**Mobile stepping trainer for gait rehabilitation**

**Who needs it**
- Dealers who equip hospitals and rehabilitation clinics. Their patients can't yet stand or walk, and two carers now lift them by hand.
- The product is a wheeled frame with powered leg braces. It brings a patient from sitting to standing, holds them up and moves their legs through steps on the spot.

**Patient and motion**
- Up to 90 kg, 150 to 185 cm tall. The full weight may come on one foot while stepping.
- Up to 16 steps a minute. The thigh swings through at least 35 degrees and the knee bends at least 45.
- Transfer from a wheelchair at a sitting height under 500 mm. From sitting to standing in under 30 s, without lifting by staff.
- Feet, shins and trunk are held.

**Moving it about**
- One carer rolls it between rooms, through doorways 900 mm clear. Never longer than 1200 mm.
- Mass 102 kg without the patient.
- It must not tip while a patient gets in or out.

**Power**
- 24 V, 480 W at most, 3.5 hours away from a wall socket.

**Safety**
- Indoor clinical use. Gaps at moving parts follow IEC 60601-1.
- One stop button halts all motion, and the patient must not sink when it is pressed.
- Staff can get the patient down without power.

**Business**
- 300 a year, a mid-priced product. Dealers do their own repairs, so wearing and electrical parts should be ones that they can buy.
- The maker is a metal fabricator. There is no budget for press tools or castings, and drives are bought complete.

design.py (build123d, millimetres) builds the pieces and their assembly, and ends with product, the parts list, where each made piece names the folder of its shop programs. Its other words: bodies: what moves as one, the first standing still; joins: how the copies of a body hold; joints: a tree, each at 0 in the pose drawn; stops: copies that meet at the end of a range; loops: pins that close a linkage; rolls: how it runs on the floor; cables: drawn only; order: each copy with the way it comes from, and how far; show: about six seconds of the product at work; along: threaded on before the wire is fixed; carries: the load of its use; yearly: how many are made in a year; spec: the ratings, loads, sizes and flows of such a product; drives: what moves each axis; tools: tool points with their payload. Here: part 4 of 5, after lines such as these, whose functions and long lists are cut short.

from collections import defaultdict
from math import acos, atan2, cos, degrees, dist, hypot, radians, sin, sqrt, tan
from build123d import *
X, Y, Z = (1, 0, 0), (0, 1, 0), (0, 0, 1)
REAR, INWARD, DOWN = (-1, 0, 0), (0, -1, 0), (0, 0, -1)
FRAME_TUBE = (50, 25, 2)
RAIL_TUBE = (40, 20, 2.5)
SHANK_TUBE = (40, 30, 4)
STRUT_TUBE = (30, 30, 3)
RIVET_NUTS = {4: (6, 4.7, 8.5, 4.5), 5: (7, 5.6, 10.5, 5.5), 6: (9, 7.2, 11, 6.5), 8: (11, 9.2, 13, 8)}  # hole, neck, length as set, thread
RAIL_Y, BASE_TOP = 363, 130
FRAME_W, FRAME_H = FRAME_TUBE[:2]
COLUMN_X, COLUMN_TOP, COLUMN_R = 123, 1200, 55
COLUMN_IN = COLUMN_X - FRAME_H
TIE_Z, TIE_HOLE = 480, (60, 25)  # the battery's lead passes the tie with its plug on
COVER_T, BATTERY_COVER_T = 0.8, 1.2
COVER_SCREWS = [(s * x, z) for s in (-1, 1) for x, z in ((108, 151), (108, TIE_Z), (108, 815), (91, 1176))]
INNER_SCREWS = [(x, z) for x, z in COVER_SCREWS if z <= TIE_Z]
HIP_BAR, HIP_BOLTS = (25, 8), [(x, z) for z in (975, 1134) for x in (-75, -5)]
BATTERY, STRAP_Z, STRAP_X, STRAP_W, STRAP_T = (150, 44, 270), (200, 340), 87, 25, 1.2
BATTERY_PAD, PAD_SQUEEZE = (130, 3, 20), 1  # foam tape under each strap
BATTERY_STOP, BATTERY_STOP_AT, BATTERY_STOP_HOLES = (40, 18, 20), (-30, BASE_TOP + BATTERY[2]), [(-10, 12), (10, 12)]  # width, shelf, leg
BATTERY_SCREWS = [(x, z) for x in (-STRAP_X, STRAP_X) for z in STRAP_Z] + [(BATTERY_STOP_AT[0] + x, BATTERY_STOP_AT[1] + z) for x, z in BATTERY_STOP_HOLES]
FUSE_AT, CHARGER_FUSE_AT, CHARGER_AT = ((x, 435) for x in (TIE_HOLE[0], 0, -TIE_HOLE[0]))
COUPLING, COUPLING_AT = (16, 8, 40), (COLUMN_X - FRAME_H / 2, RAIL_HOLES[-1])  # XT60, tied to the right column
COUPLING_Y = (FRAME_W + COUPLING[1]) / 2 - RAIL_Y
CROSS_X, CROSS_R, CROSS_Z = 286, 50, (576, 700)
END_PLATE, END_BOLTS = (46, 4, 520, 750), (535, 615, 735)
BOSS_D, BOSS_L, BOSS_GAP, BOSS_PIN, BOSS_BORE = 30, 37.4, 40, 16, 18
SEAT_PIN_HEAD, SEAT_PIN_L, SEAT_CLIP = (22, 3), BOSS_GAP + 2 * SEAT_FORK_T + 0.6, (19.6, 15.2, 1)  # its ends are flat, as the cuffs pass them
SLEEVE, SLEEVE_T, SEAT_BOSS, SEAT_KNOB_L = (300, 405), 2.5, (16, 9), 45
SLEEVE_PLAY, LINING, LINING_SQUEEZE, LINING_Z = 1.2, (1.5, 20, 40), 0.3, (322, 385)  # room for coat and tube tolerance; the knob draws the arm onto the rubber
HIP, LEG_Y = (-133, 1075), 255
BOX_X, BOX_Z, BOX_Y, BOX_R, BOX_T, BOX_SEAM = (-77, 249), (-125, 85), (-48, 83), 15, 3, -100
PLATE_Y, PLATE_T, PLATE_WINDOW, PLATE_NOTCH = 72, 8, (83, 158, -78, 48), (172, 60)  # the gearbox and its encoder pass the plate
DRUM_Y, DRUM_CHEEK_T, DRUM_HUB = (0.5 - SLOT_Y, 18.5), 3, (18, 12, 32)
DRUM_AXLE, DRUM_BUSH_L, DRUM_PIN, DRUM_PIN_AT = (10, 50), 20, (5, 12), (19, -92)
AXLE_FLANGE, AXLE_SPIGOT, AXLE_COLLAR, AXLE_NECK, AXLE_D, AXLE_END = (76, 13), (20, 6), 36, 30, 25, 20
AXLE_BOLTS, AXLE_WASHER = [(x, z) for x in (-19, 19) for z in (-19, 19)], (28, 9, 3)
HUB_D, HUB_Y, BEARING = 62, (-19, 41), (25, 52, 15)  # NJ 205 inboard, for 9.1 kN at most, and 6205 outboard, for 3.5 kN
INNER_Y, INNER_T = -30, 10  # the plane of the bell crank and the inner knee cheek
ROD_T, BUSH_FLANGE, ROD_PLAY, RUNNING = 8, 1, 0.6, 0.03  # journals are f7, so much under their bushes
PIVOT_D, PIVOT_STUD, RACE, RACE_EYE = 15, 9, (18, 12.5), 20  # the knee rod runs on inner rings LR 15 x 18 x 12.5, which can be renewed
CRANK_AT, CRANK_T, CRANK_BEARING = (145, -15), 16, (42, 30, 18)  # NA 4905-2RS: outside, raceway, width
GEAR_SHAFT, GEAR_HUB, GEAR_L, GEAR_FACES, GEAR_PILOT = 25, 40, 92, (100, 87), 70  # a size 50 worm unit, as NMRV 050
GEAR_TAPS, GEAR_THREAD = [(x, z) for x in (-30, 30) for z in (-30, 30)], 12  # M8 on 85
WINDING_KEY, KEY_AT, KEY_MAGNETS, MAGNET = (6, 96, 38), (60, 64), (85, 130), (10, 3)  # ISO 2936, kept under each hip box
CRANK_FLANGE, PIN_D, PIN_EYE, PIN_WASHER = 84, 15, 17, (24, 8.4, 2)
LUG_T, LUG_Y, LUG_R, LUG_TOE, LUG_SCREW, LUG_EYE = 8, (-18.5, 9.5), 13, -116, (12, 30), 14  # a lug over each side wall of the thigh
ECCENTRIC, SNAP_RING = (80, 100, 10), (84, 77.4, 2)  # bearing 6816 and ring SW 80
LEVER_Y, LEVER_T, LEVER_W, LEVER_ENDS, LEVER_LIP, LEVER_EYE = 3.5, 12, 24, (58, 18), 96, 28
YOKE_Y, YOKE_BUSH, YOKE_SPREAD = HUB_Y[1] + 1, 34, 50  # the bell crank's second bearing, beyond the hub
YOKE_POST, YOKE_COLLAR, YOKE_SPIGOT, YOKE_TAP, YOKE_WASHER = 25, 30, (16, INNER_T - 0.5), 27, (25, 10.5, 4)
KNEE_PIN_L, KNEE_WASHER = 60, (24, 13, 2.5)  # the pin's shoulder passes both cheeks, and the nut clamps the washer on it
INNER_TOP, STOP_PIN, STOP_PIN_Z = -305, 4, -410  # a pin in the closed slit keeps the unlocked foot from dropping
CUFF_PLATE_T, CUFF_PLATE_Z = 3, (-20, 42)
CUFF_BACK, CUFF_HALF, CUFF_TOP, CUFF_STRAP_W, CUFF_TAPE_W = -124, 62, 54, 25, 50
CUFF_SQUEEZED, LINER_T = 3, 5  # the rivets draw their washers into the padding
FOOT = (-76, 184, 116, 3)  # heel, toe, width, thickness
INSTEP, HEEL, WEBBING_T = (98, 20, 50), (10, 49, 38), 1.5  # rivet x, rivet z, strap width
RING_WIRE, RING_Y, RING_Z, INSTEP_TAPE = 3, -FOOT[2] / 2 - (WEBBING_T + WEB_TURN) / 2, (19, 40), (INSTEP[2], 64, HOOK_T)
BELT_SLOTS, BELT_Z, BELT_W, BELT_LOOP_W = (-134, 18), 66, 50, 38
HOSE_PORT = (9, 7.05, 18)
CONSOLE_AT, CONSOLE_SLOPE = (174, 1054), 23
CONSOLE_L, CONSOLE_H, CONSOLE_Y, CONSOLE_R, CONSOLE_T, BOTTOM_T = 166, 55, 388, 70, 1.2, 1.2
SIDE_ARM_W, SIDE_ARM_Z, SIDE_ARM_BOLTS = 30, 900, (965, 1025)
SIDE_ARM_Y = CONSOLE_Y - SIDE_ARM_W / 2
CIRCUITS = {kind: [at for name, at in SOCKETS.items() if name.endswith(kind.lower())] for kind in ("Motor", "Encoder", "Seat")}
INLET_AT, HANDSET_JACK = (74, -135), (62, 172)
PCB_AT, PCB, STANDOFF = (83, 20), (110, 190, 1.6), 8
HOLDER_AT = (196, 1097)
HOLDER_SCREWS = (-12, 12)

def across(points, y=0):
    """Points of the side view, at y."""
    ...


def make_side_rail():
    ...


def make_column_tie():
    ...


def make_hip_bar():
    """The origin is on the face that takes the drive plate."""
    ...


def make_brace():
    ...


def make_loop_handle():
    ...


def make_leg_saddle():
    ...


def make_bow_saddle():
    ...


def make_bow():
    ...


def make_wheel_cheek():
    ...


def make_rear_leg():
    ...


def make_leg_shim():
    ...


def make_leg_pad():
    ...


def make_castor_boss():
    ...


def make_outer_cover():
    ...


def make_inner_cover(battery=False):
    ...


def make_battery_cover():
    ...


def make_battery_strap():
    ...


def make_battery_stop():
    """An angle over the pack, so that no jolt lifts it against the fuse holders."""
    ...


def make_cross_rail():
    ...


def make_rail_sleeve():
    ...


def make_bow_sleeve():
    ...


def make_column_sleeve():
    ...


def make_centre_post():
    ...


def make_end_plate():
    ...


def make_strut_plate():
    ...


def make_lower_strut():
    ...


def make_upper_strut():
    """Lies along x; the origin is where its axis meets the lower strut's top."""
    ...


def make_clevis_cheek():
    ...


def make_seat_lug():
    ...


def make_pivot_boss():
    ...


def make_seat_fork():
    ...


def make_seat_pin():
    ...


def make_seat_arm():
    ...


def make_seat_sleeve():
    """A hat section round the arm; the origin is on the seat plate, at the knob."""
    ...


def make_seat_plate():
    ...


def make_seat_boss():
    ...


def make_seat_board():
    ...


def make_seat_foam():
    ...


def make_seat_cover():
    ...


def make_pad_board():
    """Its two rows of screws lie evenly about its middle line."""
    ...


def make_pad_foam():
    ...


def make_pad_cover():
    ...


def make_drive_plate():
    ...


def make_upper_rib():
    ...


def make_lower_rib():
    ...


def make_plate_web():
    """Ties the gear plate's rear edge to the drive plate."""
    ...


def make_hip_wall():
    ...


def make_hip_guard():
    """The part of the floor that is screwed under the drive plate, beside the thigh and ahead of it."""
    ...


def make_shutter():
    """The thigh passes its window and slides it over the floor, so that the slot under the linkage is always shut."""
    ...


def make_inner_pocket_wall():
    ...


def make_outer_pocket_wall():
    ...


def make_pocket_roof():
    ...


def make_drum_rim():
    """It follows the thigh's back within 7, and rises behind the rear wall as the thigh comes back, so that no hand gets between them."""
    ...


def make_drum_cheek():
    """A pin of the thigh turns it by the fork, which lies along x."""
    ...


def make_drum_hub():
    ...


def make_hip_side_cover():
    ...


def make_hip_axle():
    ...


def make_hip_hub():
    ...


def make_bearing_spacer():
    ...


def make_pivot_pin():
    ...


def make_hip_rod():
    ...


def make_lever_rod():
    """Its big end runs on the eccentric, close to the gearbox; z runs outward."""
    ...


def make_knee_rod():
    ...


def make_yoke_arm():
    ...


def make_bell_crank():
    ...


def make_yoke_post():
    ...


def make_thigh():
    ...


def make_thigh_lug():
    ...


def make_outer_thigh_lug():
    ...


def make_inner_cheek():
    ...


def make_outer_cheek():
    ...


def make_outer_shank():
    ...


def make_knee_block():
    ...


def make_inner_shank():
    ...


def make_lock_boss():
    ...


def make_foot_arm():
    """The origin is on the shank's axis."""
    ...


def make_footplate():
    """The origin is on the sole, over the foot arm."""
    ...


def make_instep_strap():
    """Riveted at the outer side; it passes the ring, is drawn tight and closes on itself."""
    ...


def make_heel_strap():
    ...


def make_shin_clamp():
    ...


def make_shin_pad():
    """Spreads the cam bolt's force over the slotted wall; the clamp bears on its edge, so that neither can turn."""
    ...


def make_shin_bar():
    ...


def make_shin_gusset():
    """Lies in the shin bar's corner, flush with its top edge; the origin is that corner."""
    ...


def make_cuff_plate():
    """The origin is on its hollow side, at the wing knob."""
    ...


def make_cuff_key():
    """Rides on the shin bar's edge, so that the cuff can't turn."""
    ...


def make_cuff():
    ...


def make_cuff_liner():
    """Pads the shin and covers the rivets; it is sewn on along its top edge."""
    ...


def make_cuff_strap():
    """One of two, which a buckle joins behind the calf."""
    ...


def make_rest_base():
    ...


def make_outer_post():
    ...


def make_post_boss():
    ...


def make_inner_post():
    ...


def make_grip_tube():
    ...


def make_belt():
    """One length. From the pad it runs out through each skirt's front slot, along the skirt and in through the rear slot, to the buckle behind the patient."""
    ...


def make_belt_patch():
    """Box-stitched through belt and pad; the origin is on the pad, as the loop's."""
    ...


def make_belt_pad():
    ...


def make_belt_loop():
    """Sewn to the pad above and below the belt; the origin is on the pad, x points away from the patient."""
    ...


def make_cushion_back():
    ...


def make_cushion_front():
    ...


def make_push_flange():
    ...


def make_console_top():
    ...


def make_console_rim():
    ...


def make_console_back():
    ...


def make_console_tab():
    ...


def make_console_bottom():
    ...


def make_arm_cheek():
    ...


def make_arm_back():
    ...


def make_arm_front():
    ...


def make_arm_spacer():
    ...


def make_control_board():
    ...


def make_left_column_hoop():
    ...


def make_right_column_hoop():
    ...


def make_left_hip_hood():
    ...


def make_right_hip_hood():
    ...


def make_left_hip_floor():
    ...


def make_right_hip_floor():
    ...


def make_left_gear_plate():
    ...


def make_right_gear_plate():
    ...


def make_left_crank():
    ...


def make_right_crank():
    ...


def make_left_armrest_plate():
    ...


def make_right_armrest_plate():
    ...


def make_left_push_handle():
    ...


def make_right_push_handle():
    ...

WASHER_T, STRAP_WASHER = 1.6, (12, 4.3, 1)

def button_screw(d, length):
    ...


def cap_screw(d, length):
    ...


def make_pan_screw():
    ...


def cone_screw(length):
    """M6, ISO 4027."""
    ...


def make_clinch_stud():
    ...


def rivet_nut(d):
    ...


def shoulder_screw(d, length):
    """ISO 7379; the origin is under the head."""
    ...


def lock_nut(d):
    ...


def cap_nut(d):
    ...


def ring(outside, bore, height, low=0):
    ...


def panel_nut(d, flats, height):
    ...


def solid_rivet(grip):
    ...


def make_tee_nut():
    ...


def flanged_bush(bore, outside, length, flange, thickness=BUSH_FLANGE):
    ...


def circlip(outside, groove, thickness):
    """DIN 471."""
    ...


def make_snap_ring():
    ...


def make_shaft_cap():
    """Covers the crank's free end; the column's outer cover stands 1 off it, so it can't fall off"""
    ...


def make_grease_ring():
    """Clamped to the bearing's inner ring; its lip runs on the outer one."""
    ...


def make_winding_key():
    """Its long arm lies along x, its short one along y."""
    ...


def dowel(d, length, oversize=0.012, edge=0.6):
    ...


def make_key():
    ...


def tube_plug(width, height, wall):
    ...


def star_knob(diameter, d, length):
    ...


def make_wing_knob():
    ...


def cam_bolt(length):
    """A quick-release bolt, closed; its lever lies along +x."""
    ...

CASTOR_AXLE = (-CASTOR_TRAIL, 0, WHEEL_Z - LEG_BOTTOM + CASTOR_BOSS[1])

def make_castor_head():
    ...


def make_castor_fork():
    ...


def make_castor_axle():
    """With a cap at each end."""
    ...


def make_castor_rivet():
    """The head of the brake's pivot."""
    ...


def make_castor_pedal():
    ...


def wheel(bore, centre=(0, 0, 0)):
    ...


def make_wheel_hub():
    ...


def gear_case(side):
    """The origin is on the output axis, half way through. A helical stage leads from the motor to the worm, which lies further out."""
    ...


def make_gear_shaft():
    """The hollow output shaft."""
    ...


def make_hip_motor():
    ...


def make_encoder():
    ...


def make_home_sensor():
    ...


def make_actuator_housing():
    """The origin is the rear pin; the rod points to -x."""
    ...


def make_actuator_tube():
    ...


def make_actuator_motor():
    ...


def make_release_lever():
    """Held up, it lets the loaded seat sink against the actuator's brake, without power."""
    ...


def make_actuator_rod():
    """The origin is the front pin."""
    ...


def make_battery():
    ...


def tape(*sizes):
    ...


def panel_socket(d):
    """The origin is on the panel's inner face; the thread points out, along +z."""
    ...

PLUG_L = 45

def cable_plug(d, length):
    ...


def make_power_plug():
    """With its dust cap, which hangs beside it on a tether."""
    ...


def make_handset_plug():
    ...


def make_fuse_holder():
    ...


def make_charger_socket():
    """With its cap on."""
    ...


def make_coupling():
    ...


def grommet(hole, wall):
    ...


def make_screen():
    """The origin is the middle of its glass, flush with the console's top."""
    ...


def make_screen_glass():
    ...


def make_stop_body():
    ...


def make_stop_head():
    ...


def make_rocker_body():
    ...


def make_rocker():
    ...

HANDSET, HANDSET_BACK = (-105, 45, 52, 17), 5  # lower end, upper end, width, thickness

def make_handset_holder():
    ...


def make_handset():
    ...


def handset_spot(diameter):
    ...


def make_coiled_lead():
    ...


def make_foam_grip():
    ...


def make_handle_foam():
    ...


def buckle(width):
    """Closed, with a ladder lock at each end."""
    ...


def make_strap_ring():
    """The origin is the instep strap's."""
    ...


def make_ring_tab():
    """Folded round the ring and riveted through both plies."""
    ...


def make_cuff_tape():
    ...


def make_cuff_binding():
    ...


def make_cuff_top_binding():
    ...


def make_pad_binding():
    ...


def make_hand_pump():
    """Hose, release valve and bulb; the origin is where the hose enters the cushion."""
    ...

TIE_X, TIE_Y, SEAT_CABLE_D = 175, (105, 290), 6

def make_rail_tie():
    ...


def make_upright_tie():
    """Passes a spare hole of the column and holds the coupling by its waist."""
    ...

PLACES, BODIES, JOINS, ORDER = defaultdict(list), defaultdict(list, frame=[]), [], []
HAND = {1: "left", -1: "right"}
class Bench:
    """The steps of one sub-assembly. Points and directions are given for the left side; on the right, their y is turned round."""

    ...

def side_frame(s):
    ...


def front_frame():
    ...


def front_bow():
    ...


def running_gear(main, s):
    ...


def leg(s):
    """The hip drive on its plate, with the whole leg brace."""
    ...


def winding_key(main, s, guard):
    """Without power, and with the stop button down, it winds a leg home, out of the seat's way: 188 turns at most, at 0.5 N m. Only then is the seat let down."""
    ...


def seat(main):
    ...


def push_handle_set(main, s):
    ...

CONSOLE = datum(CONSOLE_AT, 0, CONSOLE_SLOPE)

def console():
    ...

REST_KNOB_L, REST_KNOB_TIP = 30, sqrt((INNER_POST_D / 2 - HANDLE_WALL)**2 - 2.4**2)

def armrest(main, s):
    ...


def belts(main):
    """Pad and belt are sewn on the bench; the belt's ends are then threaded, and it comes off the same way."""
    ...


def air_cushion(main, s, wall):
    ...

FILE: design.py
def covers(main, s):
    main.on("frame", Pos(0, s * RAIL_Y, 0))
    face = FRAME_W / 2 + (COVER_T if s > 0 else BATTERY_COVER_T)
    if s > 0:
        main.put("Inner cover", (0, COVER_T / 2 - face, 0), way=INWARD)
    else:
        bench = Bench("battery box", s, frame=main.frame)
        bench.put("Battery cover", (0, BATTERY_COVER_T / 2 - face, 0))
        pack = bench.put("Battery", (0, BATTERY[1] / 2 - FRAME_W / 2, BASE_TOP), way=Y)
        bench.put("Battery pad", *across([(0, z) for z in STRAP_Z], BATTERY[1] + BATTERY_PAD[1] / 2 - FRAME_W / 2), way=Y, to=pack, by="glue")
        bench.put("Battery strap", *[(0, -FRAME_W / 2, z) for z in STRAP_Z], axis=(0, 0, s), way=Y)
        bench.put("Battery stop", *across([BATTERY_STOP_AT], -FRAME_W / 2), along=REAR, way=Y)
        bench.screw("Screw M4x10", INWARD, *across(BATTERY_SCREWS, -face))
        bench.screw("Lock nut M4", Y, *across(BATTERY_SCREWS, STRAP_T - FRAME_W / 2))
        bench.put("Fuse holder", *across([FUSE_AT], -face), axis=INWARD)
        bench.put("Charger fuse holder", *across([CHARGER_FUSE_AT], -face), axis=INWARD)
        bench.put("Panel nut M16", *across([FUSE_AT, CHARGER_FUSE_AT], -FRAME_W / 2), axis=Y)
        bench.put("Charger socket", *across([CHARGER_AT], -face), axis=INWARD)
        bench.put("Panel nut M12", *across([CHARGER_AT], -FRAME_W / 2), axis=Y)
        main.take(bench, INWARD, 100)
    main.screw("Screw M4x10", INWARD, *across(INNER_SCREWS, -face))


def lay_out():
    main, walls = Bench("trainer"), {}

    def sides():
        for s in HAND:
            main.side = s
            yield s
        main.side = 1

    main.take(front_frame())
    for s in sides():
        main.on("frame", Pos(0, s * RAIL_Y, 0)).take(side_frame(s), Y, 100)
        main.screw("Screw M8x40", X, *[(COLUMN_X + END_PLATE[1], 0, z) for z in END_BOLTS])
        main.screw("Lock nut M8", REAR, *[(COLUMN_IN, 0, z) for z in END_BOLTS])
    main.take(front_bow(), X, 100)
    for s in sides():
        running_gear(main, s)
        covers(main, s)
    for s in sides():
        brace = leg(s)
        main.on("frame", Location()).take(brace, INWARD, 60)
        main.screw("Cap screw M8x16", Y, *across(HIP_BOLTS, LEG_Y + PLATE_Y + PLATE_T + HIP_BAR[1]))
        walls[s] = brace.wall
        winding_key(main, s, brace.guard)
        push_handle_set(main, s)
    seat(main)
    main.on("frame", Location()).take(console(), X, 250)
    for s in sides():
        main.on("frame", Location()).screw("Screw M8x70", X, *across([(CONSOLE_AT[0], z) for z in SIDE_ARM_BOLTS], SIDE_ARM_Y))
        air_cushion(main, s, walls[s])
        armrest(main, s)
    belts(main)
    main.on("frame", CONSOLE)
    for plug, points in (*[(f"{kind} plug", at) for kind, at in CIRCUITS.items()], ("Power plug", [INLET_AT]), ("Handset plug", [HANDSET_JACK])):
        main.put(plug, *[(x, y, BOTTOM_T) for x, y in points], axis=DOWN, along=REAR, travel=20)
    main.on("frame", Location()).put("Cable tie", *[(CROSS_X, y, CROSS_Z[0]) for y in TIE_Y], to="Cross rail-1", by="tie", in_place="tied")
    main.put("Cable tie", (TIE_X, RAIL_Y, CROSS_Z[0]), along=Y, to="Cross rail-1", by="tie", in_place="tied")
    main.put("Coupling", *across([COUPLING_AT], COUPLING_Y), way=Y, travel=20)
    main.put("Upright cable tie", *across([COUPLING_AT], -RAIL_Y), to="Right column hoop-1", by="tie", in_place="tied")
    main.on("frame", Plane((HOLDER_AT[0], CONSOLE_Y, HOLDER_AT[1]), x_dir=Z, z_dir=Y).location).put("Handset holder")
    main.screw("Screw M4x10", Z, *[(0, y, 2) for y in HOLDER_SCREWS])
    face = HANDSET_BACK + HANDSET[3]
    keys = [main.copy("Handset key", (25 - 18 * row, y, face)) for row in range(5) for y in (-11, 11)]
    main.step([main.copy("Handset"), *keys, main.copy("Handset indicator", (38, 0, face)), main.copy("Coiled lead", (HANDSET[0], 0, face - HANDSET[3] / 2), REAR)], path=[(0, 0, 130), (0, 60, 0)])
    JOINS.append(["Handset-1", "Handset holder-1", "rests"])
    for s in sides():
        main.on("frame", Pos(0, s * RAIL_Y, 0)).put("Outer cover", (0, (FRAME_W + COVER_T) / 2, 0), way=Y)
        main.screw("Screw M4x10", Y, *across(COVER_SCREWS, FRAME_W / 2 + COVER_T))
    ORDER.extend(main.steps)


lay_out()


def copies(piece, part):
    return [place * part for place in PLACES[piece]]


if __name__ == "__main__":
    assembly = Compound(children=[
        *copies("Side rail", make_side_rail()),  # Side rail
        *copies("Left column hoop", make_left_column_hoop()),  # Left column hoop
        *copies("Right column hoop", make_right_column_hoop()),  # Right column hoop
        *copies("Column tie", make_column_tie()),  # Column tie
        *copies("Hip bar", make_hip_bar()),  # Hip bar
        *copies("Brace", make_brace()),  # Brace
        *copies("Loop handle", make_loop_handle()),  # Loop handle
        *copies("Leg saddle", make_leg_saddle()),  # Leg saddle
        *copies("Bow saddle", make_bow_saddle()),  # Bow saddle
        *copies("Bow", make_bow()),  # Bow
        *copies("Wheel cheek", make_wheel_cheek()),  # Wheel cheek
        *copies("Rear leg", make_rear_leg()),  # Rear leg
        *copies("Leg shim", make_leg_shim()),  # Leg shim
        *copies("Leg pad", make_leg_pad()),  # Leg pad
        *copies("Bow sleeve", make_bow_sleeve()),  # Bow sleeve
        *copies("Castor boss", make_castor_boss()),  # Castor boss
        *copies("Outer cover", make_outer_cover()),  # Outer cover
        *copies("Inner cover", make_inner_cover()),  # Inner cover
        *copies("Battery cover", make_battery_cover()),  # Battery cover
        *copies("Battery strap", make_battery_strap()),  # Battery strap
        *copies("Battery stop", make_battery_stop()),  # Battery stop
        *copies("Cross rail", make_cross_rail()),  # Cross rail
        *copies("Rail sleeve", make_rail_sleeve()),  # Rail sleeve
        *copies("Column sleeve", make_column_sleeve()),  # Column sleeve
        *copies("Centre post", make_centre_post()),  # Centre post
        *copies("End plate", make_end_plate()),  # End plate
        *copies("Strut plate", make_strut_plate()),  # Strut plate
        *copies("Lower strut", make_lower_strut()),  # Lower strut
        *copies("Upper strut", make_upper_strut()),  # Upper strut
        *copies("Clevis cheek", make_clevis_cheek()),  # Clevis cheek
        *copies("Pivot boss", make_pivot_boss()),  # Pivot boss
        *copies("Seat fork", make_seat_fork()),  # Seat fork
        *copies("Seat pin", make_seat_pin()),  # Seat pin
        *copies("Seat arm", make_seat_arm()),  # Seat arm
        *copies("Seat lug", make_seat_lug()),  # Seat lug
        *copies("Seat sleeve", make_seat_sleeve()),  # Seat sleeve
        *copies("Seat plate", make_seat_plate()),  # Seat plate
        *copies("Seat boss", make_seat_boss()),  # Seat boss
        *copies("Seat board", make_seat_board()),  # Seat board
        *copies("Seat foam", make_seat_foam()),  # Seat foam
        *copies("Seat cover", make_seat_cover()),  # Seat cover
        *copies("Arm pad board", make_pad_board()),  # Arm pad board
        *copies("Arm pad foam", make_pad_foam()),  # Arm pad foam
        *copies("Arm pad cover", make_pad_cover()),  # Arm pad cover
        *copies("Drive plate", make_drive_plate()),  # Drive plate
        *copies("Left gear plate", make_left_gear_plate()),  # Left gear plate
        *copies("Right gear plate", make_right_gear_plate()),  # Right gear plate
        *copies("Upper rib", make_upper_rib()),  # Upper rib
        *copies("Lower rib", make_lower_rib()),  # Lower rib
        *copies("Plate web", make_plate_web()),  # Plate web
        *copies("Hip guard", make_hip_guard()),  # Hip guard
        *copies("Shutter", make_shutter()),  # Shutter
        *copies("Inner pocket wall", make_inner_pocket_wall()),  # Inner pocket wall
        *copies("Outer pocket wall", make_outer_pocket_wall()),  # Outer pocket wall
        *copies("Pocket roof", make_pocket_roof()),  # Pocket roof
        *copies("Drum rim", make_drum_rim()),  # Drum rim
        *copies("Drum cheek", make_drum_cheek()),  # Drum cheek
        *copies("Drum hub", make_drum_hub()),  # Drum hub
        *copies("Left hip hood", make_left_hip_hood()),  # Left hip hood
        *copies("Right hip hood", make_right_hip_hood()),  # Right hip hood
        *copies("Left hip floor", make_left_hip_floor()),  # Left hip floor
        *copies("Right hip floor", make_right_hip_floor()),  # Right hip floor
        *copies("Hip wall", make_hip_wall()),  # Hip wall
        *copies("Hip side cover", make_hip_side_cover()),  # Hip side cover
        *copies("Hip axle", make_hip_axle()),  # Hip axle
        *copies("Hip hub", make_hip_hub()),  # Hip hub
        *copies("Bearing spacer", make_bearing_spacer()),  # Bearing spacer
        *copies("Left crank", make_left_crank()),  # Left crank
        *copies("Right crank", make_right_crank()),  # Right crank
        *copies("Pivot pin", make_pivot_pin()),  # Pivot pin
        *copies("Hip rod", make_hip_rod()),  # Hip rod
        *copies("Lever rod", make_lever_rod()),  # Lever rod
        *copies("Knee rod", make_knee_rod()),  # Knee rod
        *copies("Bell crank", make_bell_crank()),  # Bell crank
        *copies("Yoke arm", make_yoke_arm()),  # Yoke arm
        *copies("Yoke post", make_yoke_post()),  # Yoke post
        *copies("Thigh", make_thigh()),  # Thigh
        *copies("Thigh lug", make_thigh_lug()),  # Thigh lug
        *copies("Outer thigh lug", make_outer_thigh_lug()),  # Outer thigh lug
        *copies("Inner knee cheek", make_inner_cheek()),  # Inner knee cheek
        *copies("Outer knee cheek", make_outer_cheek()),  # Outer knee cheek
        *copies("Outer shank", make_outer_shank()),  # Outer shank
        *copies("Knee block", make_knee_block()),  # Knee block
        *copies("Inner shank", make_inner_shank()),  # Inner shank
        *copies("Lock boss", make_lock_boss()),  # Lock boss
        *copies("Foot arm", make_foot_arm()),  # Foot arm
        *copies("Footplate", make_footplate()),  # Footplate
        *copies("Instep strap", make_instep_strap()),  # Instep strap
        *copies("Heel strap", make_heel_strap()),  # Heel strap
        *copies("Shin clamp", make_shin_clamp()),  # Shin clamp
        *copies("Shin pad", make_shin_pad()),  # Shin pad
        *copies("Shin bar", make_shin_bar()),  # Shin bar
        *copies("Shin gusset", make_shin_gusset()),  # Shin gusset
        *copies("Cuff plate", make_cuff_plate()),  # Cuff plate
        *copies("Cuff key", make_cuff_key()),  # Cuff key
        *copies("Cuff", make_cuff()),  # Cuff
        *copies("Cuff liner", make_cuff_liner()),  # Cuff liner
        *copies("Cuff strap", make_cuff_strap()),  # Cuff strap
        *copies("Armrest base", make_rest_base()),  # Armrest base
        *copies("Outer post", make_outer_post()),  # Outer post
        *copies("Post boss", make_post_boss()),  # Post boss
        *copies("Inner post", make_inner_post()),  # Inner post
        *copies("Left armrest plate", make_left_armrest_plate()),  # Left armrest plate
        *copies("Right armrest plate", make_right_armrest_plate()),  # Right armrest plate
        *copies("Grip tube", make_grip_tube()),  # Grip tube
        *copies("Trunk belt", make_belt()),  # Trunk belt
        *copies("Belt pad", make_belt_pad()),  # Belt pad
        *copies("Belt loop", make_belt_loop()),  # Belt loop
        *copies("Belt patch", make_belt_patch()),  # Belt patch
        *copies("Cushion back", make_cushion_back()),  # Cushion back
        *copies("Cushion front", make_cushion_front()),  # Cushion front
        *copies("Left push handle", make_left_push_handle()),  # Left push handle
        *copies("Right push handle", make_right_push_handle()),  # Right push handle
        *copies("Push flange", make_push_flange()),  # Push flange
        *copies("Console top", make_console_top()),  # Console top
        *copies("Console rim", make_console_rim()),  # Console rim
        *copies("Console back", make_console_back()),  # Console back
        *copies("Console tab", make_console_tab()),  # Console tab
        *copies("Console bottom", make_console_bottom()),  # Console bottom
        *copies("Arm cheek", make_arm_cheek()),  # Arm cheek
        *copies("Arm back", make_arm_back()),  # Arm back
        *copies("Arm front", make_arm_front()),  # Arm front
        *copies("Arm spacer", make_arm_spacer()),  # Arm spacer
        *copies("Control board", make_control_board()),  # Control board
        *copies("Screw M4x6", button_screw(4, 6)),  # Screw M4x6
        *copies("Screw M4x10", button_screw(4, 10)),  # Screw M4x10
        *copies("Screw M5x16", button_screw(5, 16)),  # Screw M5x16
        *copies("Screw M6x12", button_screw(6, 12)),  # Screw M6x12
        *copies("Screw M6x20", button_screw(6, 20)),  # Screw M6x20
        *copies("Screw M6x25", button_screw(6, 25)),  # Screw M6x25
        *copies("Screw M6x30", button_screw(6, 30)),  # Screw M6x30
        *copies("Screw M6x65", button_screw(6, 65)),  # Screw M6x65
        *copies("Screw M8x12", button_screw(8, 12)),  # Screw M8x12
        *copies("Screw M8x16", button_screw(8, 16)),  # Screw M8x16
        *copies("Screw M8x25", button_screw(8, 25)),  # Screw M8x25
        *copies("Screw M8x40", button_screw(8, 40)),  # Screw M8x40
        *copies("Screw M8x50", button_screw(8, 50)),  # Screw M8x50
        *copies("Screw M8x70", button_screw(8, 70)),  # Screw M8x70
        *copies("Cap screw M6x20", cap_screw(6, 20)),  # Cap screw M6x20
        *copies("Cap screw M8x16", cap_screw(8, 16)),  # Cap screw M8x16
        *copies("Cap screw M10x25", cap_screw(10, 25)),  # Cap screw M10x25
        *copies("Cheek bolt M8x65", button_screw(8, 65)),  # Cheek bolt M8x65
        *copies("Cone screw M6x8", cone_screw(8)),  # Cone screw M6x8
        *copies("Cuff stud", make_clinch_stud()),  # Cuff stud
        *copies("Screw M3x6", make_pan_screw()),  # Screw M3x6
        *copies("Lock nut M4", lock_nut(4)),  # Lock nut M4
        *copies("Lock nut M6", lock_nut(6)),  # Lock nut M6
        *copies("Lock nut M8", lock_nut(8)),  # Lock nut M8
        *copies("Thin nut M8", panel_nut(8, 13, 4)),  # Thin nut M8
        *copies("Cap nut M6", cap_nut(6)),  # Cap nut M6
        *copies("Cap nut M8", cap_nut(8)),  # Cap nut M8
        *copies("Cap nut M12", cap_nut(12)),  # Cap nut M12
        *copies("Washer M6", ring(12, 6.4, WASHER_T)),  # Washer M6
        *copies("Washer M8", ring(16, 8.4, WASHER_T)),  # Washer M8
        *copies("Washer M12", ring(*KNEE_WASHER)),  # Washer M12
        *copies("Strap washer", ring(*STRAP_WASHER)),  # Strap washer
        *copies("Axle washer", ring(*AXLE_WASHER)),  # Axle washer
        *copies("Pin washer", ring(*PIN_WASHER)),  # Pin washer
        *copies("Yoke washer", ring(*YOKE_WASHER)),  # Yoke washer
        *copies("Standoff", ring(4.2, 3, STANDOFF)),  # Standoff
        *copies("Cuff rivet", solid_rivet(CUFF_PLATE_T + CUFF_SQUEEZED + STRAP_WASHER[2])),  # Cuff rivet
        *copies("Strap rivet", solid_rivet(FOOT[3] + WEBBING_T + STRAP_WASHER[2])),  # Strap rivet
        *copies("Shoulder screw 16x60", shoulder_screw(BOSS_PIN, KNEE_PIN_L)),  # Shoulder screw 16x60
        *copies("Shoulder screw 12x30", shoulder_screw(*LUG_SCREW)),  # Shoulder screw 12x30
        *copies("Shoulder screw 10x25", shoulder_screw(10, 25)),  # Shoulder screw 10x25
        *copies("Tee nut", make_tee_nut()),  # Tee nut
        *copies("Circlip 25", circlip(30, 23.9, 1.2)),  # Circlip 25
        *copies("Circlip 16", circlip(*SEAT_CLIP)),  # Circlip 16
        *copies("Snap ring", make_snap_ring()),  # Snap ring
        *copies("Key", make_key()),  # Key
        *copies("Stop pin", ring(STOP_PIN + 0.04, 2.4, SHANK_TUBE[0])),  # Stop pin
        *copies("Drum pin", ring(DRUM_PIN[0] + 0.04, 3, DRUM_PIN[1])),  # Drum pin
        *copies("Drum axle", dowel(*DRUM_AXLE)),  # Drum axle

        *copies("Pin race", ring(RACE[0] - RUNNING, PIVOT_D, RACE[1])),  # Pin race
        *copies("Hip bearing outer", ring(BEARING[1], 33.7, BEARING[2])),  # Hip bearing outer
        *copies("Hip bearing inner", ring(33.6, BEARING[0], BEARING[2])),  # Hip bearing inner
        *copies("Hip roller bearing outer", ring(BEARING[1], 34.8, BEARING[2])),  # Hip roller bearing outer
        *copies("Hip roller bearing inner", ring(34.7, BEARING[0], BEARING[2])),  # Hip roller bearing inner
        *copies("Grease ring", make_grease_ring()),  # Grease ring
        *copies("Shaft cap", make_shaft_cap()),  # Shaft cap
        *copies("Crank bearing outer", ring(CRANK_BEARING[0], CRANK_BEARING[1] + 0.03, CRANK_BEARING[2] - 1, 0.5)),  # Crank bearing outer
        *copies("Crank bearing inner", ring(CRANK_BEARING[1], GEAR_SHAFT, CRANK_BEARING[2])),  # Crank bearing inner
        *copies("Eccentric bearing outer", ring(ECCENTRIC[1], 86.6, ECCENTRIC[2])),  # Eccentric bearing outer
        *copies("Eccentric bearing inner", ring(86.5, ECCENTRIC[0], ECCENTRIC[2])),  # Eccentric bearing inner
        *copies("Bush 10x20", ring(DRUM_HUB[1], DRUM_AXLE[0] + 0.05, DRUM_BUSH_L)),  # Bush 10x20
        *copies("Bush 12x9", flanged_bush(12, 14, 9, 20)),  # Bush 12x9
        *copies("Bush 15x9", flanged_bush(PIN_D, PIN_EYE, 9, 23)),  # Bush 15x9
        *copies("Bush 16x12", flanged_bush(BOSS_PIN, BOSS_BORE, 12, 24)),  # Bush 16x12
        *copies("Bush 18x12", flanged_bush(RACE[0], RACE_EYE, 12, 26)),  # Bush 18x12
        *copies("Bush 20x11", flanged_bush(20, 23, 11.5, 30, 1.5)),  # Bush 20x11
        *copies("Bush 25x12", ring(LEVER_EYE, YOKE_POST, LEVER_T)),  # Bush 25x12
        *copies("Bush 30x10", ring(YOKE_BUSH, AXLE_NECK, INNER_T)),  # Bush 30x10
        *copies("Plug 40x20", tube_plug(*RAIL_TUBE)),  # Plug 40x20
        *copies("Plug 30x30", tube_plug(*STRUT_TUBE)),  # Plug 30x30
        *copies("Seat knob", star_knob(48, 8, SEAT_KNOB_L)),  # Seat knob
        *copies("Seat lining", tape(*LINING)),  # Seat lining
        *copies("Armrest knob", star_knob(32, 6, REST_KNOB_L)),  # Armrest knob
        *copies("Wing knob", make_wing_knob()),  # Wing knob
        *copies("Cam bolt M6x40", cam_bolt(40)),  # Cam bolt M6x40
        *copies("Cam bolt M6x50", cam_bolt(50)),  # Cam bolt M6x50
        *copies("Cam nut", ring(13, 6, 8)),  # Cam nut
        *copies("Castor head", make_castor_head()),  # Castor head
        *copies("Castor fork", make_castor_fork()),  # Castor fork
        *copies("Castor axle", make_castor_axle()),  # Castor axle
        *copies("Castor rivet", make_castor_rivet()),  # Castor rivet
        *copies("Castor pedal", make_castor_pedal()),  # Castor pedal
        *copies("Castor wheel", wheel(8.1, CASTOR_AXLE)),  # Castor wheel
        *copies("Front wheel", wheel(12.1)),  # Front wheel
        *copies("Front wheel hub", make_wheel_hub()),  # Front wheel hub
        *copies("Left gearbox", gear_case(1)),  # Left gearbox
        *copies("Right gearbox", gear_case(-1)),  # Right gearbox
        *copies("Gear shaft", make_gear_shaft()),  # Gear shaft
        *copies("Hip motor", make_hip_motor()),  # Hip motor
        *copies("Encoder", make_encoder()),  # Encoder
        *copies("Winding key", make_winding_key()),  # Winding key
        *copies("Key magnet", dowel(*MAGNET, 0, 0.2)),  # Key magnet
        *copies("Home sensor", make_home_sensor()),  # Home sensor
        *copies("Sensor nut", panel_nut(8, 13, 3)),  # Sensor nut
        *copies("Actuator housing", make_actuator_housing()),  # Actuator housing
        *copies("Actuator tube", make_actuator_tube()),  # Actuator tube
        *copies("Actuator motor", make_actuator_motor()),  # Actuator motor
        *copies("Release lever", make_release_lever()),  # Release lever
        *copies("Actuator rod", make_actuator_rod()),  # Actuator rod
        *copies("Battery pad", tape(*BATTERY_PAD)),  # Battery pad
        *copies("Battery", make_battery()),  # Battery
        *copies("Fuse holder", make_fuse_holder()),  # Fuse holder
        *copies("Charger fuse holder", make_fuse_holder()),  # Charger fuse holder
        *copies("Charger socket", make_charger_socket()),  # Charger socket
        *copies("Coupling", make_coupling()),  # Coupling
        *copies("Motor socket", panel_socket(16)),  # Motor socket
        *copies("Motor plug", cable_plug(16, PLUG_L)),  # Motor plug
        *copies("Encoder socket", panel_socket(16)),  # Encoder socket
        *copies("Encoder plug", cable_plug(16, PLUG_L)),  # Encoder plug
        *copies("Seat socket", panel_socket(16)),  # Seat socket
        *copies("Seat plug", cable_plug(16, PLUG_L)),  # Seat plug
        *copies("Power inlet", panel_socket(20)),  # Power inlet
        *copies("Power plug", make_power_plug()),  # Power plug
        *copies("Handset socket", panel_socket(12)),  # Handset socket
        *copies("Handset plug", make_handset_plug()),  # Handset plug
        *copies("Panel nut M12", panel_nut(12, 15, 3)),  # Panel nut M12
        *copies("Panel nut M16", panel_nut(16, 19, 3)),  # Panel nut M16
        *copies("Panel nut M20", panel_nut(20, 23, 3)),  # Panel nut M20
        *copies("Grommet", grommet(25, BOX_T)),  # Grommet
        *copies("Tie grommet", grommet(TIE_HOLE[1], FRAME_TUBE[2])),  # Tie grommet
        *copies("Rivet nut M4", rivet_nut(4)),  # Rivet nut M4
        *copies("Rivet nut M5", rivet_nut(5)),  # Rivet nut M5
        *copies("Rivet nut M6", rivet_nut(6)),  # Rivet nut M6
        *copies("Rivet nut M8", rivet_nut(8)),  # Rivet nut M8
        *copies("Screen", make_screen()),  # Screen
        *copies("Screen glass", make_screen_glass()),  # Screen glass
        *copies("Stop button", make_stop_body()),  # Stop button
        *copies("Stop button head", make_stop_head()),  # Stop button head
        *copies("Rocker switch", make_rocker_body()),  # Rocker switch
        *copies("Rocker", make_rocker()),  # Rocker
        *copies("Handset holder", make_handset_holder()),  # Handset holder
        *copies("Handset", make_handset()),  # Handset
        *copies("Handset key", handset_spot(14)),  # Handset key
        *copies("Handset indicator", handset_spot(4)),  # Handset indicator
        *copies("Coiled lead", make_coiled_lead()),  # Coiled lead
        *copies("Foam grip", make_foam_grip()),  # Foam grip
        *copies("Handle foam", make_handle_foam()),  # Handle foam
        *copies("Buckle", buckle(BELT_W)),  # Buckle
        *copies("Cuff buckle", buckle(CUFF_STRAP_W)),  # Cuff buckle
        *copies("Strap ring", make_strap_ring()),  # Strap ring
        *copies("Ring tab", make_ring_tab()),  # Ring tab
        *copies("Instep tape", tape(*INSTEP_TAPE)),  # Instep tape
        *copies("Cuff tape", make_cuff_tape()),  # Cuff tape
        *copies("Cuff binding", make_cuff_binding()),  # Cuff binding
        *copies("Cuff top binding", make_cuff_top_binding()),  # Cuff top binding
        *copies("Pad binding", make_pad_binding()),  # Pad binding
        *copies("Hose port", ring(*HOSE_PORT, low=-10)),  # Hose port
        *copies("Hand pump", make_hand_pump()),  # Hand pump
        *copies("Cable tie", make_rail_tie()),  # Cable tie
        *copies("Upright cable tie", make_upright_tie()),  # Upright cable tie
    ])

S355, C45 = "structural steel S355", "steel C45"
WHITE, ZINC, BLACK_STEEL, STAINLESS = "#eceef1 paint", "zinc steel", "blackened steel", "stainless steel"
CLOTH, VINYL, IVORY = "#17171a fabric", "#242226 leather", "#e4e0d6 plastic"
GEARMOTOR = "helical worm gear motor 24 V 200 W, helical 6.25 and size 50 worm 60, 375:1, 8 rpm, rated 110 N m, self-locking, hollow shaft 25 x 92, spigot 70, with Hall encoder and a 6 mm hexagon socket in the motor shaft"
CHAFE = "orthotic chafe with steel loop, for a 50 mm strap"
THIN_BEARING = "thin section bearing 80 x 100 x 10, radial, 15 kN"
ROLLER_BEARING = "cylindrical roller bearing NJ 205, 25 x 52 x 15, greased, static 27 kN"
NEEDLE_BEARING = "sealed needle roller bearing with inner ring NA 4905-2RS, 25 x 42 x 18, static 27 kN"
COMPOSITE = ("tin-plated steel", "mild steel strip with sintered bronze and PTFE lining")
ACTUATOR = "electric linear actuator for patient lifts 24 V, 8000 N, 4 mm/s, stroke 100, worm drive, self-locking, with end switches, position potentiometer and braked emergency lowering by hand"
CASTOR = "medical swivel castor 75 x 24, M12 x 15, brake, 100 kg"
FRONT_WHEEL = "wheel 75 x 24 with ball bearings and axle tube, bore 8, 70 kg"
SCREEN_UNIT = "capacitive touchscreen 7 inch, serial, 5 V 3 W"
STOP_UNIT = "emergency stop button 16 mm, 30 mm head, twist release, 1 NC, 3 A"
ROCKER_UNIT = "lit rocker switch 31 x 25, cut-out 28.5 x 22, 16 A, 24 V"
HANDSET_UNIT = "ten-key handset with coiled lead, serial, 5 V"
PITCH = {4: 0.7, 5: 0.8, 6: 1, 8: 1.25, 10: 1.5, 12: 1.75}


def made(folder, material="mild steel S235", finish=WHITE, **words):
    return {"folder": folder, "material": material, "finish": finish, **words}


def bought(name, finish=None, material=None, grams=None, threads=None, **words):
    return {word: value for word, value in {"bought": name, "finish": finish, "material": material, "grams": grams, "threads": threads, **words}.items() if value}


def male(d, start, end, pitch=None):
    return [{"male": True, "d": d, "pitch": pitch or PITCH[d], "from": [0, 0, start], "to": [0, 0, end]}]


def female(*size):
    return [{**male(*size)[0], "male": False}]


def rivet_nut_thread(d):
    length, thread = RIVET_NUTS[d][2:]
    return female(d, length - thread, length)


GEARBOX_TAPS = [{"male": False, "d": 8, "pitch": PITCH[8], "from": [x, s * GEAR_FACES[1] / 2, z], "to": [x, s * (GEAR_FACES[1] / 2 - GEAR_THREAD), z]} for x, z in GEAR_TAPS for s in HAND]

PIECES = {
    "Side rail": made("side_rail"),
    "Left column hoop": made("left_column_hoop"),
    "Right column hoop": made("right_column_hoop"),
    "Column tie": made("column_tie"),
    "Hip bar": made("hip_bar", material=S355),
    "Brace": made("brace"),
    "Loop handle": made("loop_handle"),
    "Leg saddle": made("leg_saddle"),
    "Bow saddle": made("bow_saddle"),
    "Bow": made("bow"),
    "Wheel cheek": made("wheel_cheek"),
    "Rear leg": made("rear_leg", material=S355),
    "Leg shim": made("leg_shim"),
    "Leg pad": made("leg_pad"),
    "Bow sleeve": made("bow_sleeve"),
    "Castor boss": made("castor_boss"),
    "Outer cover": made("outer_cover"),
    "Inner cover": made("inner_cover"),
    "Battery cover": made("battery_cover"),
    "Battery strap": made("battery_strap", finish=ZINC),
    "Battery stop": made("battery_stop", finish=ZINC),
    "Cross rail": made("cross_rail"),
    "Rail sleeve": made("rail_sleeve"),
    "Column sleeve": made("column_sleeve"),
    "Centre post": made("centre_post"),
    "End plate": made("end_plate"),
    "Strut plate": made("strut_plate"),
    "Lower strut": made("lower_strut"),
    "Upper strut": made("upper_strut"),
    "Clevis cheek": made("clevis_cheek"),
    "Pivot boss": made("pivot_boss"),
    "Seat fork": made("seat_fork"),
    "Seat pin": made("seat_pin", material=C45, finish=ZINC),
    "Seat arm": made("seat_arm", material=S355),
    "Seat lug": made("seat_lug"),
    "Seat sleeve": made("seat_sleeve"),
    "Seat plate": made("seat_plate"),
    "Seat boss": made("seat_boss"),
    "Seat board": made("seat_board", material="plywood", finish="black paint"),
    "Seat foam": made("seat_foam", material="foam", finish="grey foam"),
    "Seat cover": made("seat_cover", material="leather", finish=VINYL),
    "Arm pad board": made("arm_pad_board", material="plywood", finish="black paint"),
    "Arm pad foam": made("arm_pad_foam", material="foam", finish="grey foam"),
    "Arm pad cover": made("arm_pad_cover", material="leather", finish=VINYL),
    "Drive plate": made("drive_plate", material=S355),
    "Left gear plate": made("left_gear_plate", material=S355),
    "Right gear plate": made("right_gear_plate", material=S355),
    "Upper rib": made("upper_rib", material=S355),
    "Lower rib": made("lower_rib", material=S355),
    "Plate web": made("plate_web", material=S355),
    "Hip guard": made("hip_guard"),
    "Shutter": made("shutter", material="acetal (POM)", finish="white plastic"),
    "Inner pocket wall": made("inner_pocket_wall"),
    "Outer pocket wall": made("outer_pocket_wall"),
    "Pocket roof": made("pocket_roof"),
    "Drum rim": made("drum_rim"),
    "Drum cheek": made("drum_cheek"),
    "Drum hub": made("drum_hub"),
    "Left hip hood": made("left_hip_hood"),
    "Right hip hood": made("right_hip_hood"),
    "Left hip floor": made("left_hip_floor"),
    "Right hip floor": made("right_hip_floor"),
    "Hip wall": made("hip_wall"),
    "Hip side cover": made("hip_side_cover"),
    "Hip axle": made("hip_axle", material="alloy steel 42CrMo4", finish=BLACK_STEEL),
    "Hip hub": made("hip_hub", material=S355),
    "Bearing spacer": made("bearing_spacer", finish=BLACK_STEEL),
    "Left crank": made("left_crank", material=C45, finish=BLACK_STEEL),
    "Right crank": made("right_crank", material=C45, finish=BLACK_STEEL),
    "Pivot pin": made("pivot_pin", material=S355),
    "Hip rod": made("hip_rod", finish=ZINC),
    "Lever rod": made("lever_rod", material=S355, finish=ZINC),
    "Knee rod": made("knee_rod", material=S355),
    "Bell crank": made("bell_crank", material=S355),
    "Yoke arm": made("yoke_arm", material=S355, finish=ZINC),
    "Yoke post": made("yoke_post", material=C45, finish=BLACK_STEEL),
    "Thigh": made("thigh", material=S355),
    "Thigh lug": made("thigh_lug", material=S355),
    "Outer thigh lug": made("outer_thigh_lug", material=S355),
    "Inner knee cheek": made("inner_knee_cheek", material=S355),
    "Outer knee cheek": made("outer_knee_cheek"),
    "Outer shank": made("outer_shank", material=S355),
    "Knee block": made("knee_block"),
    "Inner shank": made("inner_shank", material=S355),
    "Lock boss": made("lock_boss"),
    "Foot arm": made("foot_arm", material=S355),
    "Footplate": made("footplate", material=S355),
    "Instep strap": made("instep_strap", material="fabric", finish=CLOTH),
    "Heel strap": made("heel_strap", material="fabric", finish=CLOTH),
    "Shin clamp": made("shin_clamp", material=S355),
    "Shin pad": made("shin_pad"),
    "Shin bar": made("shin_bar", material=S355),
    "Shin gusset": made("shin_gusset", material=S355),
    "Cuff plate": made("cuff_plate"),
    "Cuff key": made("cuff_key"),
    "Cuff": made("cuff", material="fabric", finish=CLOTH),
    "Cuff liner": made("cuff_liner", material="fabric", finish=CLOTH),
    "Cuff strap": made("cuff_strap", material="fabric", finish=CLOTH),
    "Armrest base": made("armrest_base"),
    "Outer post": made("outer_post"),
    "Post boss": made("post_boss"),
    "Inner post": made("inner_post"),
    "Left armrest plate": made("left_armrest_plate", material=S355),
    "Right armrest plate": made("right_armrest_plate", material=S355),
    "Grip tube": made("grip_tube"),
    "Trunk belt": made("trunk_belt", material="fabric", finish=CLOTH),
    "Belt pad": made("belt_pad", material="fabric", finish=CLOTH),
    "Belt loop": made("belt_loop", material="fabric", finish="#34343a fabric"),
    "Belt patch": made("belt_patch", material="fabric", finish=CLOTH),
    "Cushion back": made("cushion_back", material="PVC", finish="black plastic"),
    "Cushion front": made("cushion_front", material="PVC", finish="black plastic"),
    "Left push handle": made("left_push_handle"),
    "Right push handle": made("right_push_handle"),
    "Push flange": made("push_flange"),
    "Console top": made("console_top"),
    "Console rim": made("console_rim"),
    "Console back": made("console_back"),
    "Console tab": made("console_tab"),
    "Console bottom": made("console_bottom"),
    "Arm cheek": made("arm_cheek"),
    "Arm back": made("arm_back"),
    "Arm front": made("arm_front"),
    "Arm spacer": made("arm_spacer"),
    "Control board": made("control_board", material="FR4", finish="green plastic"),
    "Screw M4x6": bought("ISO7380 M4x6", STAINLESS),
    "Screw M4x10": bought("ISO7380 M4x10", STAINLESS),
    "Screw M5x16": bought("ISO7380 M5x16", STAINLESS),
    "Screw M6x12": bought("ISO7380 M6x12", STAINLESS),
    "Screw M6x20": bought("ISO7380 M6x20", STAINLESS),
    "Screw M6x25": bought("ISO7380 M6x25", STAINLESS),
    "Screw M6x30": bought("ISO7380 M6x30", STAINLESS),
    "Screw M6x65": bought("ISO7380 M6x65", STAINLESS),
    "Screw M8x12": bought("ISO7380 M8x12", STAINLESS),
    "Screw M8x16": bought("ISO7380 M8x16", STAINLESS),
    "Screw M8x25": bought("ISO7380 M8x25", ZINC),
    "Screw M8x40": bought("ISO7380 M8x40", STAINLESS),
    "Screw M8x50": bought("ISO7380 M8x50", STAINLESS),
    "Screw M8x70": bought("ISO7380 M8x70", STAINLESS),
    "Cap screw M6x20": bought("ISO4762 M6x20"),
    "Cap screw M8x16": bought("ISO4762 M8x16"),
    "Cap screw M10x25": bought("ISO4762 M10x25"),
    "Cheek bolt M8x65": bought("button head screw ISO 7380 M8x65, class 10.9, plain shank", ZINC, "steel", 28, male(8, -37, -65)),
    "Cone screw M6x8": bought("cone point set screw ISO 4027 M6x8", BLACK_STEEL, "steel", 1, male(6, 0, -5.75)),
    "Cuff stud": bought("STUD M6x20"),
    "Screw M3x6": bought("ISO7045 M3x6"),
    "Lock nut M4": bought("ISO10511 M4"),
    "Lock nut M6": bought("ISO7040 M6"),
    "Lock nut M8": bought("ISO7040 M8"),
    "Thin nut M8": bought("ISO4035 M8"),
    "Cap nut M6": bought("DIN1587 M6", WHITE),
    "Cap nut M8": bought("DIN1587 M8", WHITE),
    "Cap nut M12": bought("DIN1587 M12", WHITE),
    "Washer M6": bought("ISO7089 M6"),
    "Washer M8": bought("ISO7089 M8"),
    "Washer M12": bought("ISO7089 M12"),
    "Strap washer": bought("large washer ISO 7093 M4", ZINC, "steel", 0.8),
    "Axle washer": bought("extra large washer ISO 7094 M8", ZINC, "steel", 13),
    "Pin washer": bought("large washer ISO 7093 M8", ZINC, "steel", 6),
    "Yoke washer": bought("thick washer DIN 7349 M10", ZINC, "steel", 13),
    "Standoff": bought("STANDOFF M3x8"),
    "Cuff rivet": bought("RIVET 4x7"),
    "Strap rivet": bought("RIVET 4x5.5"),
    "Shoulder screw 16x60": bought("shoulder screw 16 x 60, M12, ISO 7379", BLACK_STEEL, "steel", 146, male(12, -60, -78)),
    "Shoulder screw 12x30": bought("shoulder screw ISO 7379 12 x 30, M10", BLACK_STEEL, "steel", 50, male(10, -30, -46)),
    "Shoulder screw 10x25": bought("shoulder screw ISO 7379 10 x 25, M8", BLACK_STEEL, "steel", 30, male(8, -25, -38)),
    "Tee nut": bought("tee nut M6 x 9", ZINC, "steel", 4, female(6, -7.7, 1.3)),
    "Circlip 25": bought("external circlip DIN 471 25 x 1.2", BLACK_STEEL, "spring steel", 2, flexible=True),
    "Circlip 16": bought("external circlip DIN 471 16 x 1", BLACK_STEEL, "spring steel", 1, flexible=True),
    "Snap ring": bought("snap ring SW 80 for shafts, 2 thick", BLACK_STEEL, "spring steel", 13, flexible=True),
    "Key": bought("parallel key DIN 6885 A 8 x 7 x 45", "steel", "steel", 19),
    "Stop pin": bought("slotted spring pin ISO 8752 4 x 40", BLACK_STEEL, "spring steel", 2.5),
    "Drum pin": bought("slotted spring pin ISO 8752 5 x 12", BLACK_STEEL, "spring steel", 1.1),
    "Drum axle": bought("hardened dowel pin ISO 8734 10 m6 x 50", "steel", "steel", 31),
    "Pin race": bought("hardened and ground inner ring LR 15 x 18 x 12.5", "steel", "bearing steel 100Cr6", 7.5),
    "Hip bearing outer": bought("BEARING 6205"),
    "Hip bearing inner": bought("BEARING 6205"),
    "Hip roller bearing outer": bought(ROLLER_BEARING, "steel", "bearing steel 100Cr6", 100),
    "Hip roller bearing inner": bought(ROLLER_BEARING, "steel", "bearing steel 100Cr6", 40),
    "Grease ring": bought("Nilos ring for a bearing 25 x 52, sealing on the outer ring", ZINC, "steel", 3),
    "Shaft cap": bought("push-on protective cap 70 x 8.5, for a gearbox's free side", "black plastic", "LDPE", 7),
    "Crank bearing outer": bought(NEEDLE_BEARING, "steel", "bearing steel 100Cr6", 60),
    "Crank bearing inner": bought(NEEDLE_BEARING, "steel", "bearing steel 100Cr6", 30),
    "Eccentric bearing outer": bought(THIN_BEARING, "steel", "bearing steel 100Cr6", 100),
    "Eccentric bearing inner": bought(THIN_BEARING, "steel", "bearing steel 100Cr6", 55),
    "Bush 10x20": bought("wrapped composite bush 10 x 12 x 20", *COMPOSITE, 5),
    "Bush 12x9": bought("flanged composite bush 12 x 14 x 9, flange 20", *COMPOSITE, 4),
    "Bush 15x9": bought("flanged composite bush 15 x 17 x 9, flange 23", *COMPOSITE, 4.8),
    "Bush 16x12": bought("flanged composite bush 16 x 18 x 12, flange 24", *COMPOSITE, 6.3),
    "Bush 18x12": bought("flanged composite bush 18 x 20 x 12, flange 26", *COMPOSITE, 7),
    "Bush 20x11": bought("flanged composite bush 20 x 23 x 11.5, flange 30", *COMPOSITE, 12),
    "Bush 25x12": bought("wrapped composite bush 25 x 28 x 12", *COMPOSITE, 11),
    "Bush 30x10": bought("wrapped composite bush 30 x 34 x 10", *COMPOSITE, 15),
    "Plug 40x20": bought("tube end plug for tube 40 x 20 x 2.5", "white plastic", "polyethylene", 5),
    "Plug 30x30": bought("tube end plug for tube 30 x 30 x 3", "black plastic", "polyethylene", 5),
    "Seat knob": bought("star knob 48 with steel hub, M8x45 stud", "black plastic", "PA6", 48, male(8, 0, -SEAT_KNOB_L)),
    "Seat lining": bought("self-adhesive NBR rubber strip 20 x 1.5, 40 long, 70 Shore A", "black rubber", "rubber", 1.5),
    "Armrest knob": bought("star knob 32, M6x30 stud", "black plastic", "PA6", 16, male(6, 0, -30)),
    "Wing knob": bought("wing knob 38, brass insert M6, through", "black plastic", "PA6", 8, female(6, 0, 20)),
    "Cam bolt M6x40": bought("quick-release cam lever bolt M6 x 40", "black paint", "aluminium and steel", 32, male(6, -22, -40)),
    "Cam bolt M6x50": bought("quick-release cam lever bolt M6 x 50", "black paint", "aluminium and steel", 34, male(6, -32, -50)),
    "Cam nut": bought("round adjusting nut M6 for a quick-release cam lever bolt", "black paint", "steel", 6, female(6, 0, 8)),
    "Castor head": bought(CASTOR, ZINC, "steel", 70, male(12, 0, 15)),
    "Castor fork": bought(CASTOR, "white plastic", "PA6", 130),
    "Castor axle": bought(CASTOR, "#23233a plastic", "steel", 20),
    "Castor rivet": bought(CASTOR, "#23233a plastic", "PA6", 0.1),
    "Castor pedal": bought(CASTOR, "grey plastic", "PA6", 10),
    "Castor wheel": bought(CASTOR, "dark grey plastic", "polyurethane", 110),
    "Front wheel": bought(FRONT_WHEEL, "black rubber", "polyurethane", 120),
    "Front wheel hub": bought(FRONT_WHEEL, ZINC, "steel", 25),
    "Left gearbox": bought(GEARMOTOR, "aluminium", "aluminium", 3450, GEARBOX_TAPS),
    "Right gearbox": bought(GEARMOTOR, "aluminium", "aluminium", 3450, GEARBOX_TAPS),
    "Gear shaft": bought(GEARMOTOR, "steel", "steel", 550),
    "Hip motor": bought(GEARMOTOR, ZINC, "steel", 2400),
    "Encoder": bought(GEARMOTOR, "black plastic", "PA6", 30),
    "Winding key": bought("hexagon key ISO 2936, 6 mm", ZINC, "steel", 31),
    "Key magnet": bought("MAGNET 10x3"),
    "Home sensor": bought("inductive proximity sensor M8 x 1, 3 mm, 10-30 V, NPN", "nickel", "brass", 12, male(8, 0, 30, 1)),
    "Sensor nut": bought("panel nut M8 x 1", "nickel", "brass", 2, female(8, 0, 3, 1)),
    "Actuator housing": bought(ACTUATOR, "black plastic", "PA6-GF30", 520),
    "Actuator tube": bought(ACTUATOR, "aluminium", "aluminium", 300),
    "Actuator motor": bought(ACTUATOR, "black paint", "steel", 700),
    "Release lever": bought(ACTUATOR, "#c8141e plastic", "PA6-GF30", 5),
    "Actuator rod": bought(ACTUATOR, "chrome", "stainless steel", 430),
    "Battery pad": bought("self-adhesive EPDM foam tape 20 x 3, 130 long", "black rubber", "foam", 1),
    "Battery": bought("lithium-ion battery pack 24 V 20 Ah, 30 A, with protection board and thermistor", "blue plastic", "lithium-ion cells in PVC", 3400),
    "Fuse holder": bought("panel fuse holder 16 mm with fuse 25 A 32 V", "black plastic", "bakelite", 18, male(16, 0, -12, 1)),
    "Charger fuse holder": bought("panel fuse holder 16 mm with fuse 5 A 32 V", "black plastic", "bakelite", 18, male(16, 0, -12, 1)),
    "Charger socket": bought("DC barrel socket with rubber cap, panel 5.5 x 2.5, M12, 36 V 5 A", "black plastic", "PA6", 4, male(12, 0, -14, 1)),
    "Coupling": bought("in-line power connector XT60, plug and socket with sheaths, 30 A", "black plastic", "PA6", 9),
    "Motor socket": bought("panel socket GX16-6, rear mounting, 6 pins, 125 V, 5 A a pin", "nickel", "zinc alloy", 12, male(16, 0, 11.5, 1)),
    "Motor plug": bought("GX aviation plug GX16-6, keyed, 6 pins, 125 V, 5 A a pin", "nickel", "zinc alloy", 18, female(16, 6, 11.5, 1)),
    "Encoder socket": bought("panel socket GX16-7, rear mounting, 7 pins, 125 V, 5 A a pin", "nickel", "zinc alloy", 12, male(16, 0, 11.5, 1)),
    "Encoder plug": bought("GX aviation plug GX16-7, keyed, 7 pins, 125 V, 5 A a pin", "nickel", "zinc alloy", 18, female(16, 6, 11.5, 1)),
    "Seat socket": bought("panel socket GX16-5, rear mounting, 5 pins, 125 V, 5 A a pin", "nickel", "zinc alloy", 12, male(16, 0, 11.5, 1)),
    "Seat plug": bought("GX aviation plug GX16-5, keyed, 5 pins, 125 V, 5 A a pin", "nickel", "zinc alloy", 18, female(16, 6, 11.5, 1)),
    "Power inlet": bought("power connector, 20 mm panel socket, 2 pins, 30 A", "black plastic", "PA6", 14, male(20, 0, 11.5, 1)),
    "Power plug": bought("moulded power plug 20 mm, keyed, 2 contacts, 30 A", "black plastic", "PA6", 30, female(20, 6, 11.5, 1)),
    "Handset socket": bought("circular connector M12, panel socket, 4 pins, 2 A", "nickel", "brass", 8, male(12, 0, 11.5, 1)),
    "Handset plug": bought("circular plug M12, angled, keyed, 4 pins, 2 A", IVORY, "PVC", 12, female(12, 6, 11.5, 1)),
    "Panel nut M12": bought("panel nut M12 x 1", "nickel", "brass", 2, female(12, 0, 3, 1)),
    "Panel nut M16": bought("panel nut M16 x 1", "nickel", "brass", 2, female(16, 0, 3, 1)),
    "Panel nut M20": bought("panel nut M20 x 1", "nickel", "brass", 2, female(20, 0, 3, 1)),
    "Grommet": bought("rubber grommet 25 x 19 x 3", "black rubber", "rubber", 4),
    "Tie grommet": bought("rubber grommet 25 x 19 x 2", "black rubber", "rubber", 3.5),
    "Rivet nut M4": bought("blind rivet nut M4, knurled, flush head, as set", ZINC, "steel", 1.1, rivet_nut_thread(4)),
    "Rivet nut M5": bought("blind rivet nut M5, knurled, flush head, as set", ZINC, "steel", 1.6, rivet_nut_thread(5)),
    "Rivet nut M6": bought("blind rivet nut M6, knurled, flush head, as set", ZINC, "steel", 3.4, rivet_nut_thread(6)),
    "Rivet nut M8": bought("blind rivet nut M8, knurled, flush head, as set", ZINC, "steel", 4, rivet_nut_thread(8)),
    "Screen": bought(SCREEN_UNIT, "black plastic", "glass and FR4", 230),
    "Screen glass": bought(SCREEN_UNIT, "#1f6f94 plastic", "glass", 35),
    "Stop button": bought(STOP_UNIT, "nickel", "brass", 20, male(16, 0, -14, 1)),
    "Stop button head": bought(STOP_UNIT, "#c8141e plastic", "aluminium", 12),
    "Rocker switch": bought(ROCKER_UNIT, "black plastic", "PA6", 12),
    "Rocker": bought(ROCKER_UNIT, "#0f9a55 plastic", "PC", 2),
    "Handset holder": bought("handset holder, screw-on", "white plastic", "ABS", 22),
    "Handset": bought(HANDSET_UNIT, "white plastic", "ABS", 90),
    "Handset key": bought(HANDSET_UNIT, "#1e90e8 plastic", "PET", 0.1),
    "Handset indicator": bought(HANDSET_UNIT, "#0f9a55 plastic", "PC", 0.01),
    "Coiled lead": bought(HANDSET_UNIT, IVORY, "PVC", 45),
    "Foam grip": bought("foam hand grip 25 x 32 x 104, closed end", "black rubber", "foam", 8),
    "Handle foam": bought("foam hand grip 25 x 32 x 205, closed end", "black rubber", "foam", 15),
    "Buckle": bought("side-release buckle 50 mm, adjustable at both ends, 2 kN", "black plastic", "acetal", 32),
    "Cuff buckle": bought("side-release buckle 25 mm, adjustable at both ends", "black plastic", "acetal", 12),
    "Strap ring": bought(CHAFE, "nickel", "steel", 8),
    "Ring tab": bought(CHAFE, CLOTH, "fabric", 3),
    "Instep tape": bought("sew-on hook-and-loop tape 50 wide, a pair 64 long", CLOTH, "fabric", 2),
    "Cuff tape": bought("sew-on hook-and-loop tape 50 wide, a pair 68 long", CLOTH, "fabric", 2),
    "Cuff binding": bought("binding tape 20 wide, 490 long", CLOTH, "fabric", 3),
    "Cuff top binding": bought("binding tape 20 wide, 530 long", CLOTH, "fabric", 3),
    "Pad binding": bought("binding tape 20 wide, 880 long", CLOTH, "fabric", 5),
    "Hose port": bought("weld-in hose socket 7 mm, PVC", "black plastic", "PVC", 1.3),
    "Hand pump": bought("hand bulb pump with release valve and 200 mm hose", "black rubber", "rubber", 45),
    "Cable tie": bought("cable tie 3.6 x 200", "black plastic", "PA6", 1),
    "Upright cable tie": bought("cable tie 3.6 x 150", "black plastic", "PA6", 0.6),
}

JOINTS, LOOPS, STOPS, DRIVES = [], [], [], []


def joint(name, kind, on, moves, at, axis=INWARD, **words):
    JOINTS.append({"name": name, "type": kind, "on": on, "moves": moves, "at": at, "axis": axis, **words})


def slide(name, on, moves, at, axis, travel, clamp, ends, **words):
    """A setting made by hand; ends maps each end of its travel to the two copies that meet there."""
    joint(name, "slide", on, moves, at, axis, range=travel, holds_by=clamp, **words)
    STOPS.extend({"joint": name, "at": end, "between": pair} for end, pair in ends.items())
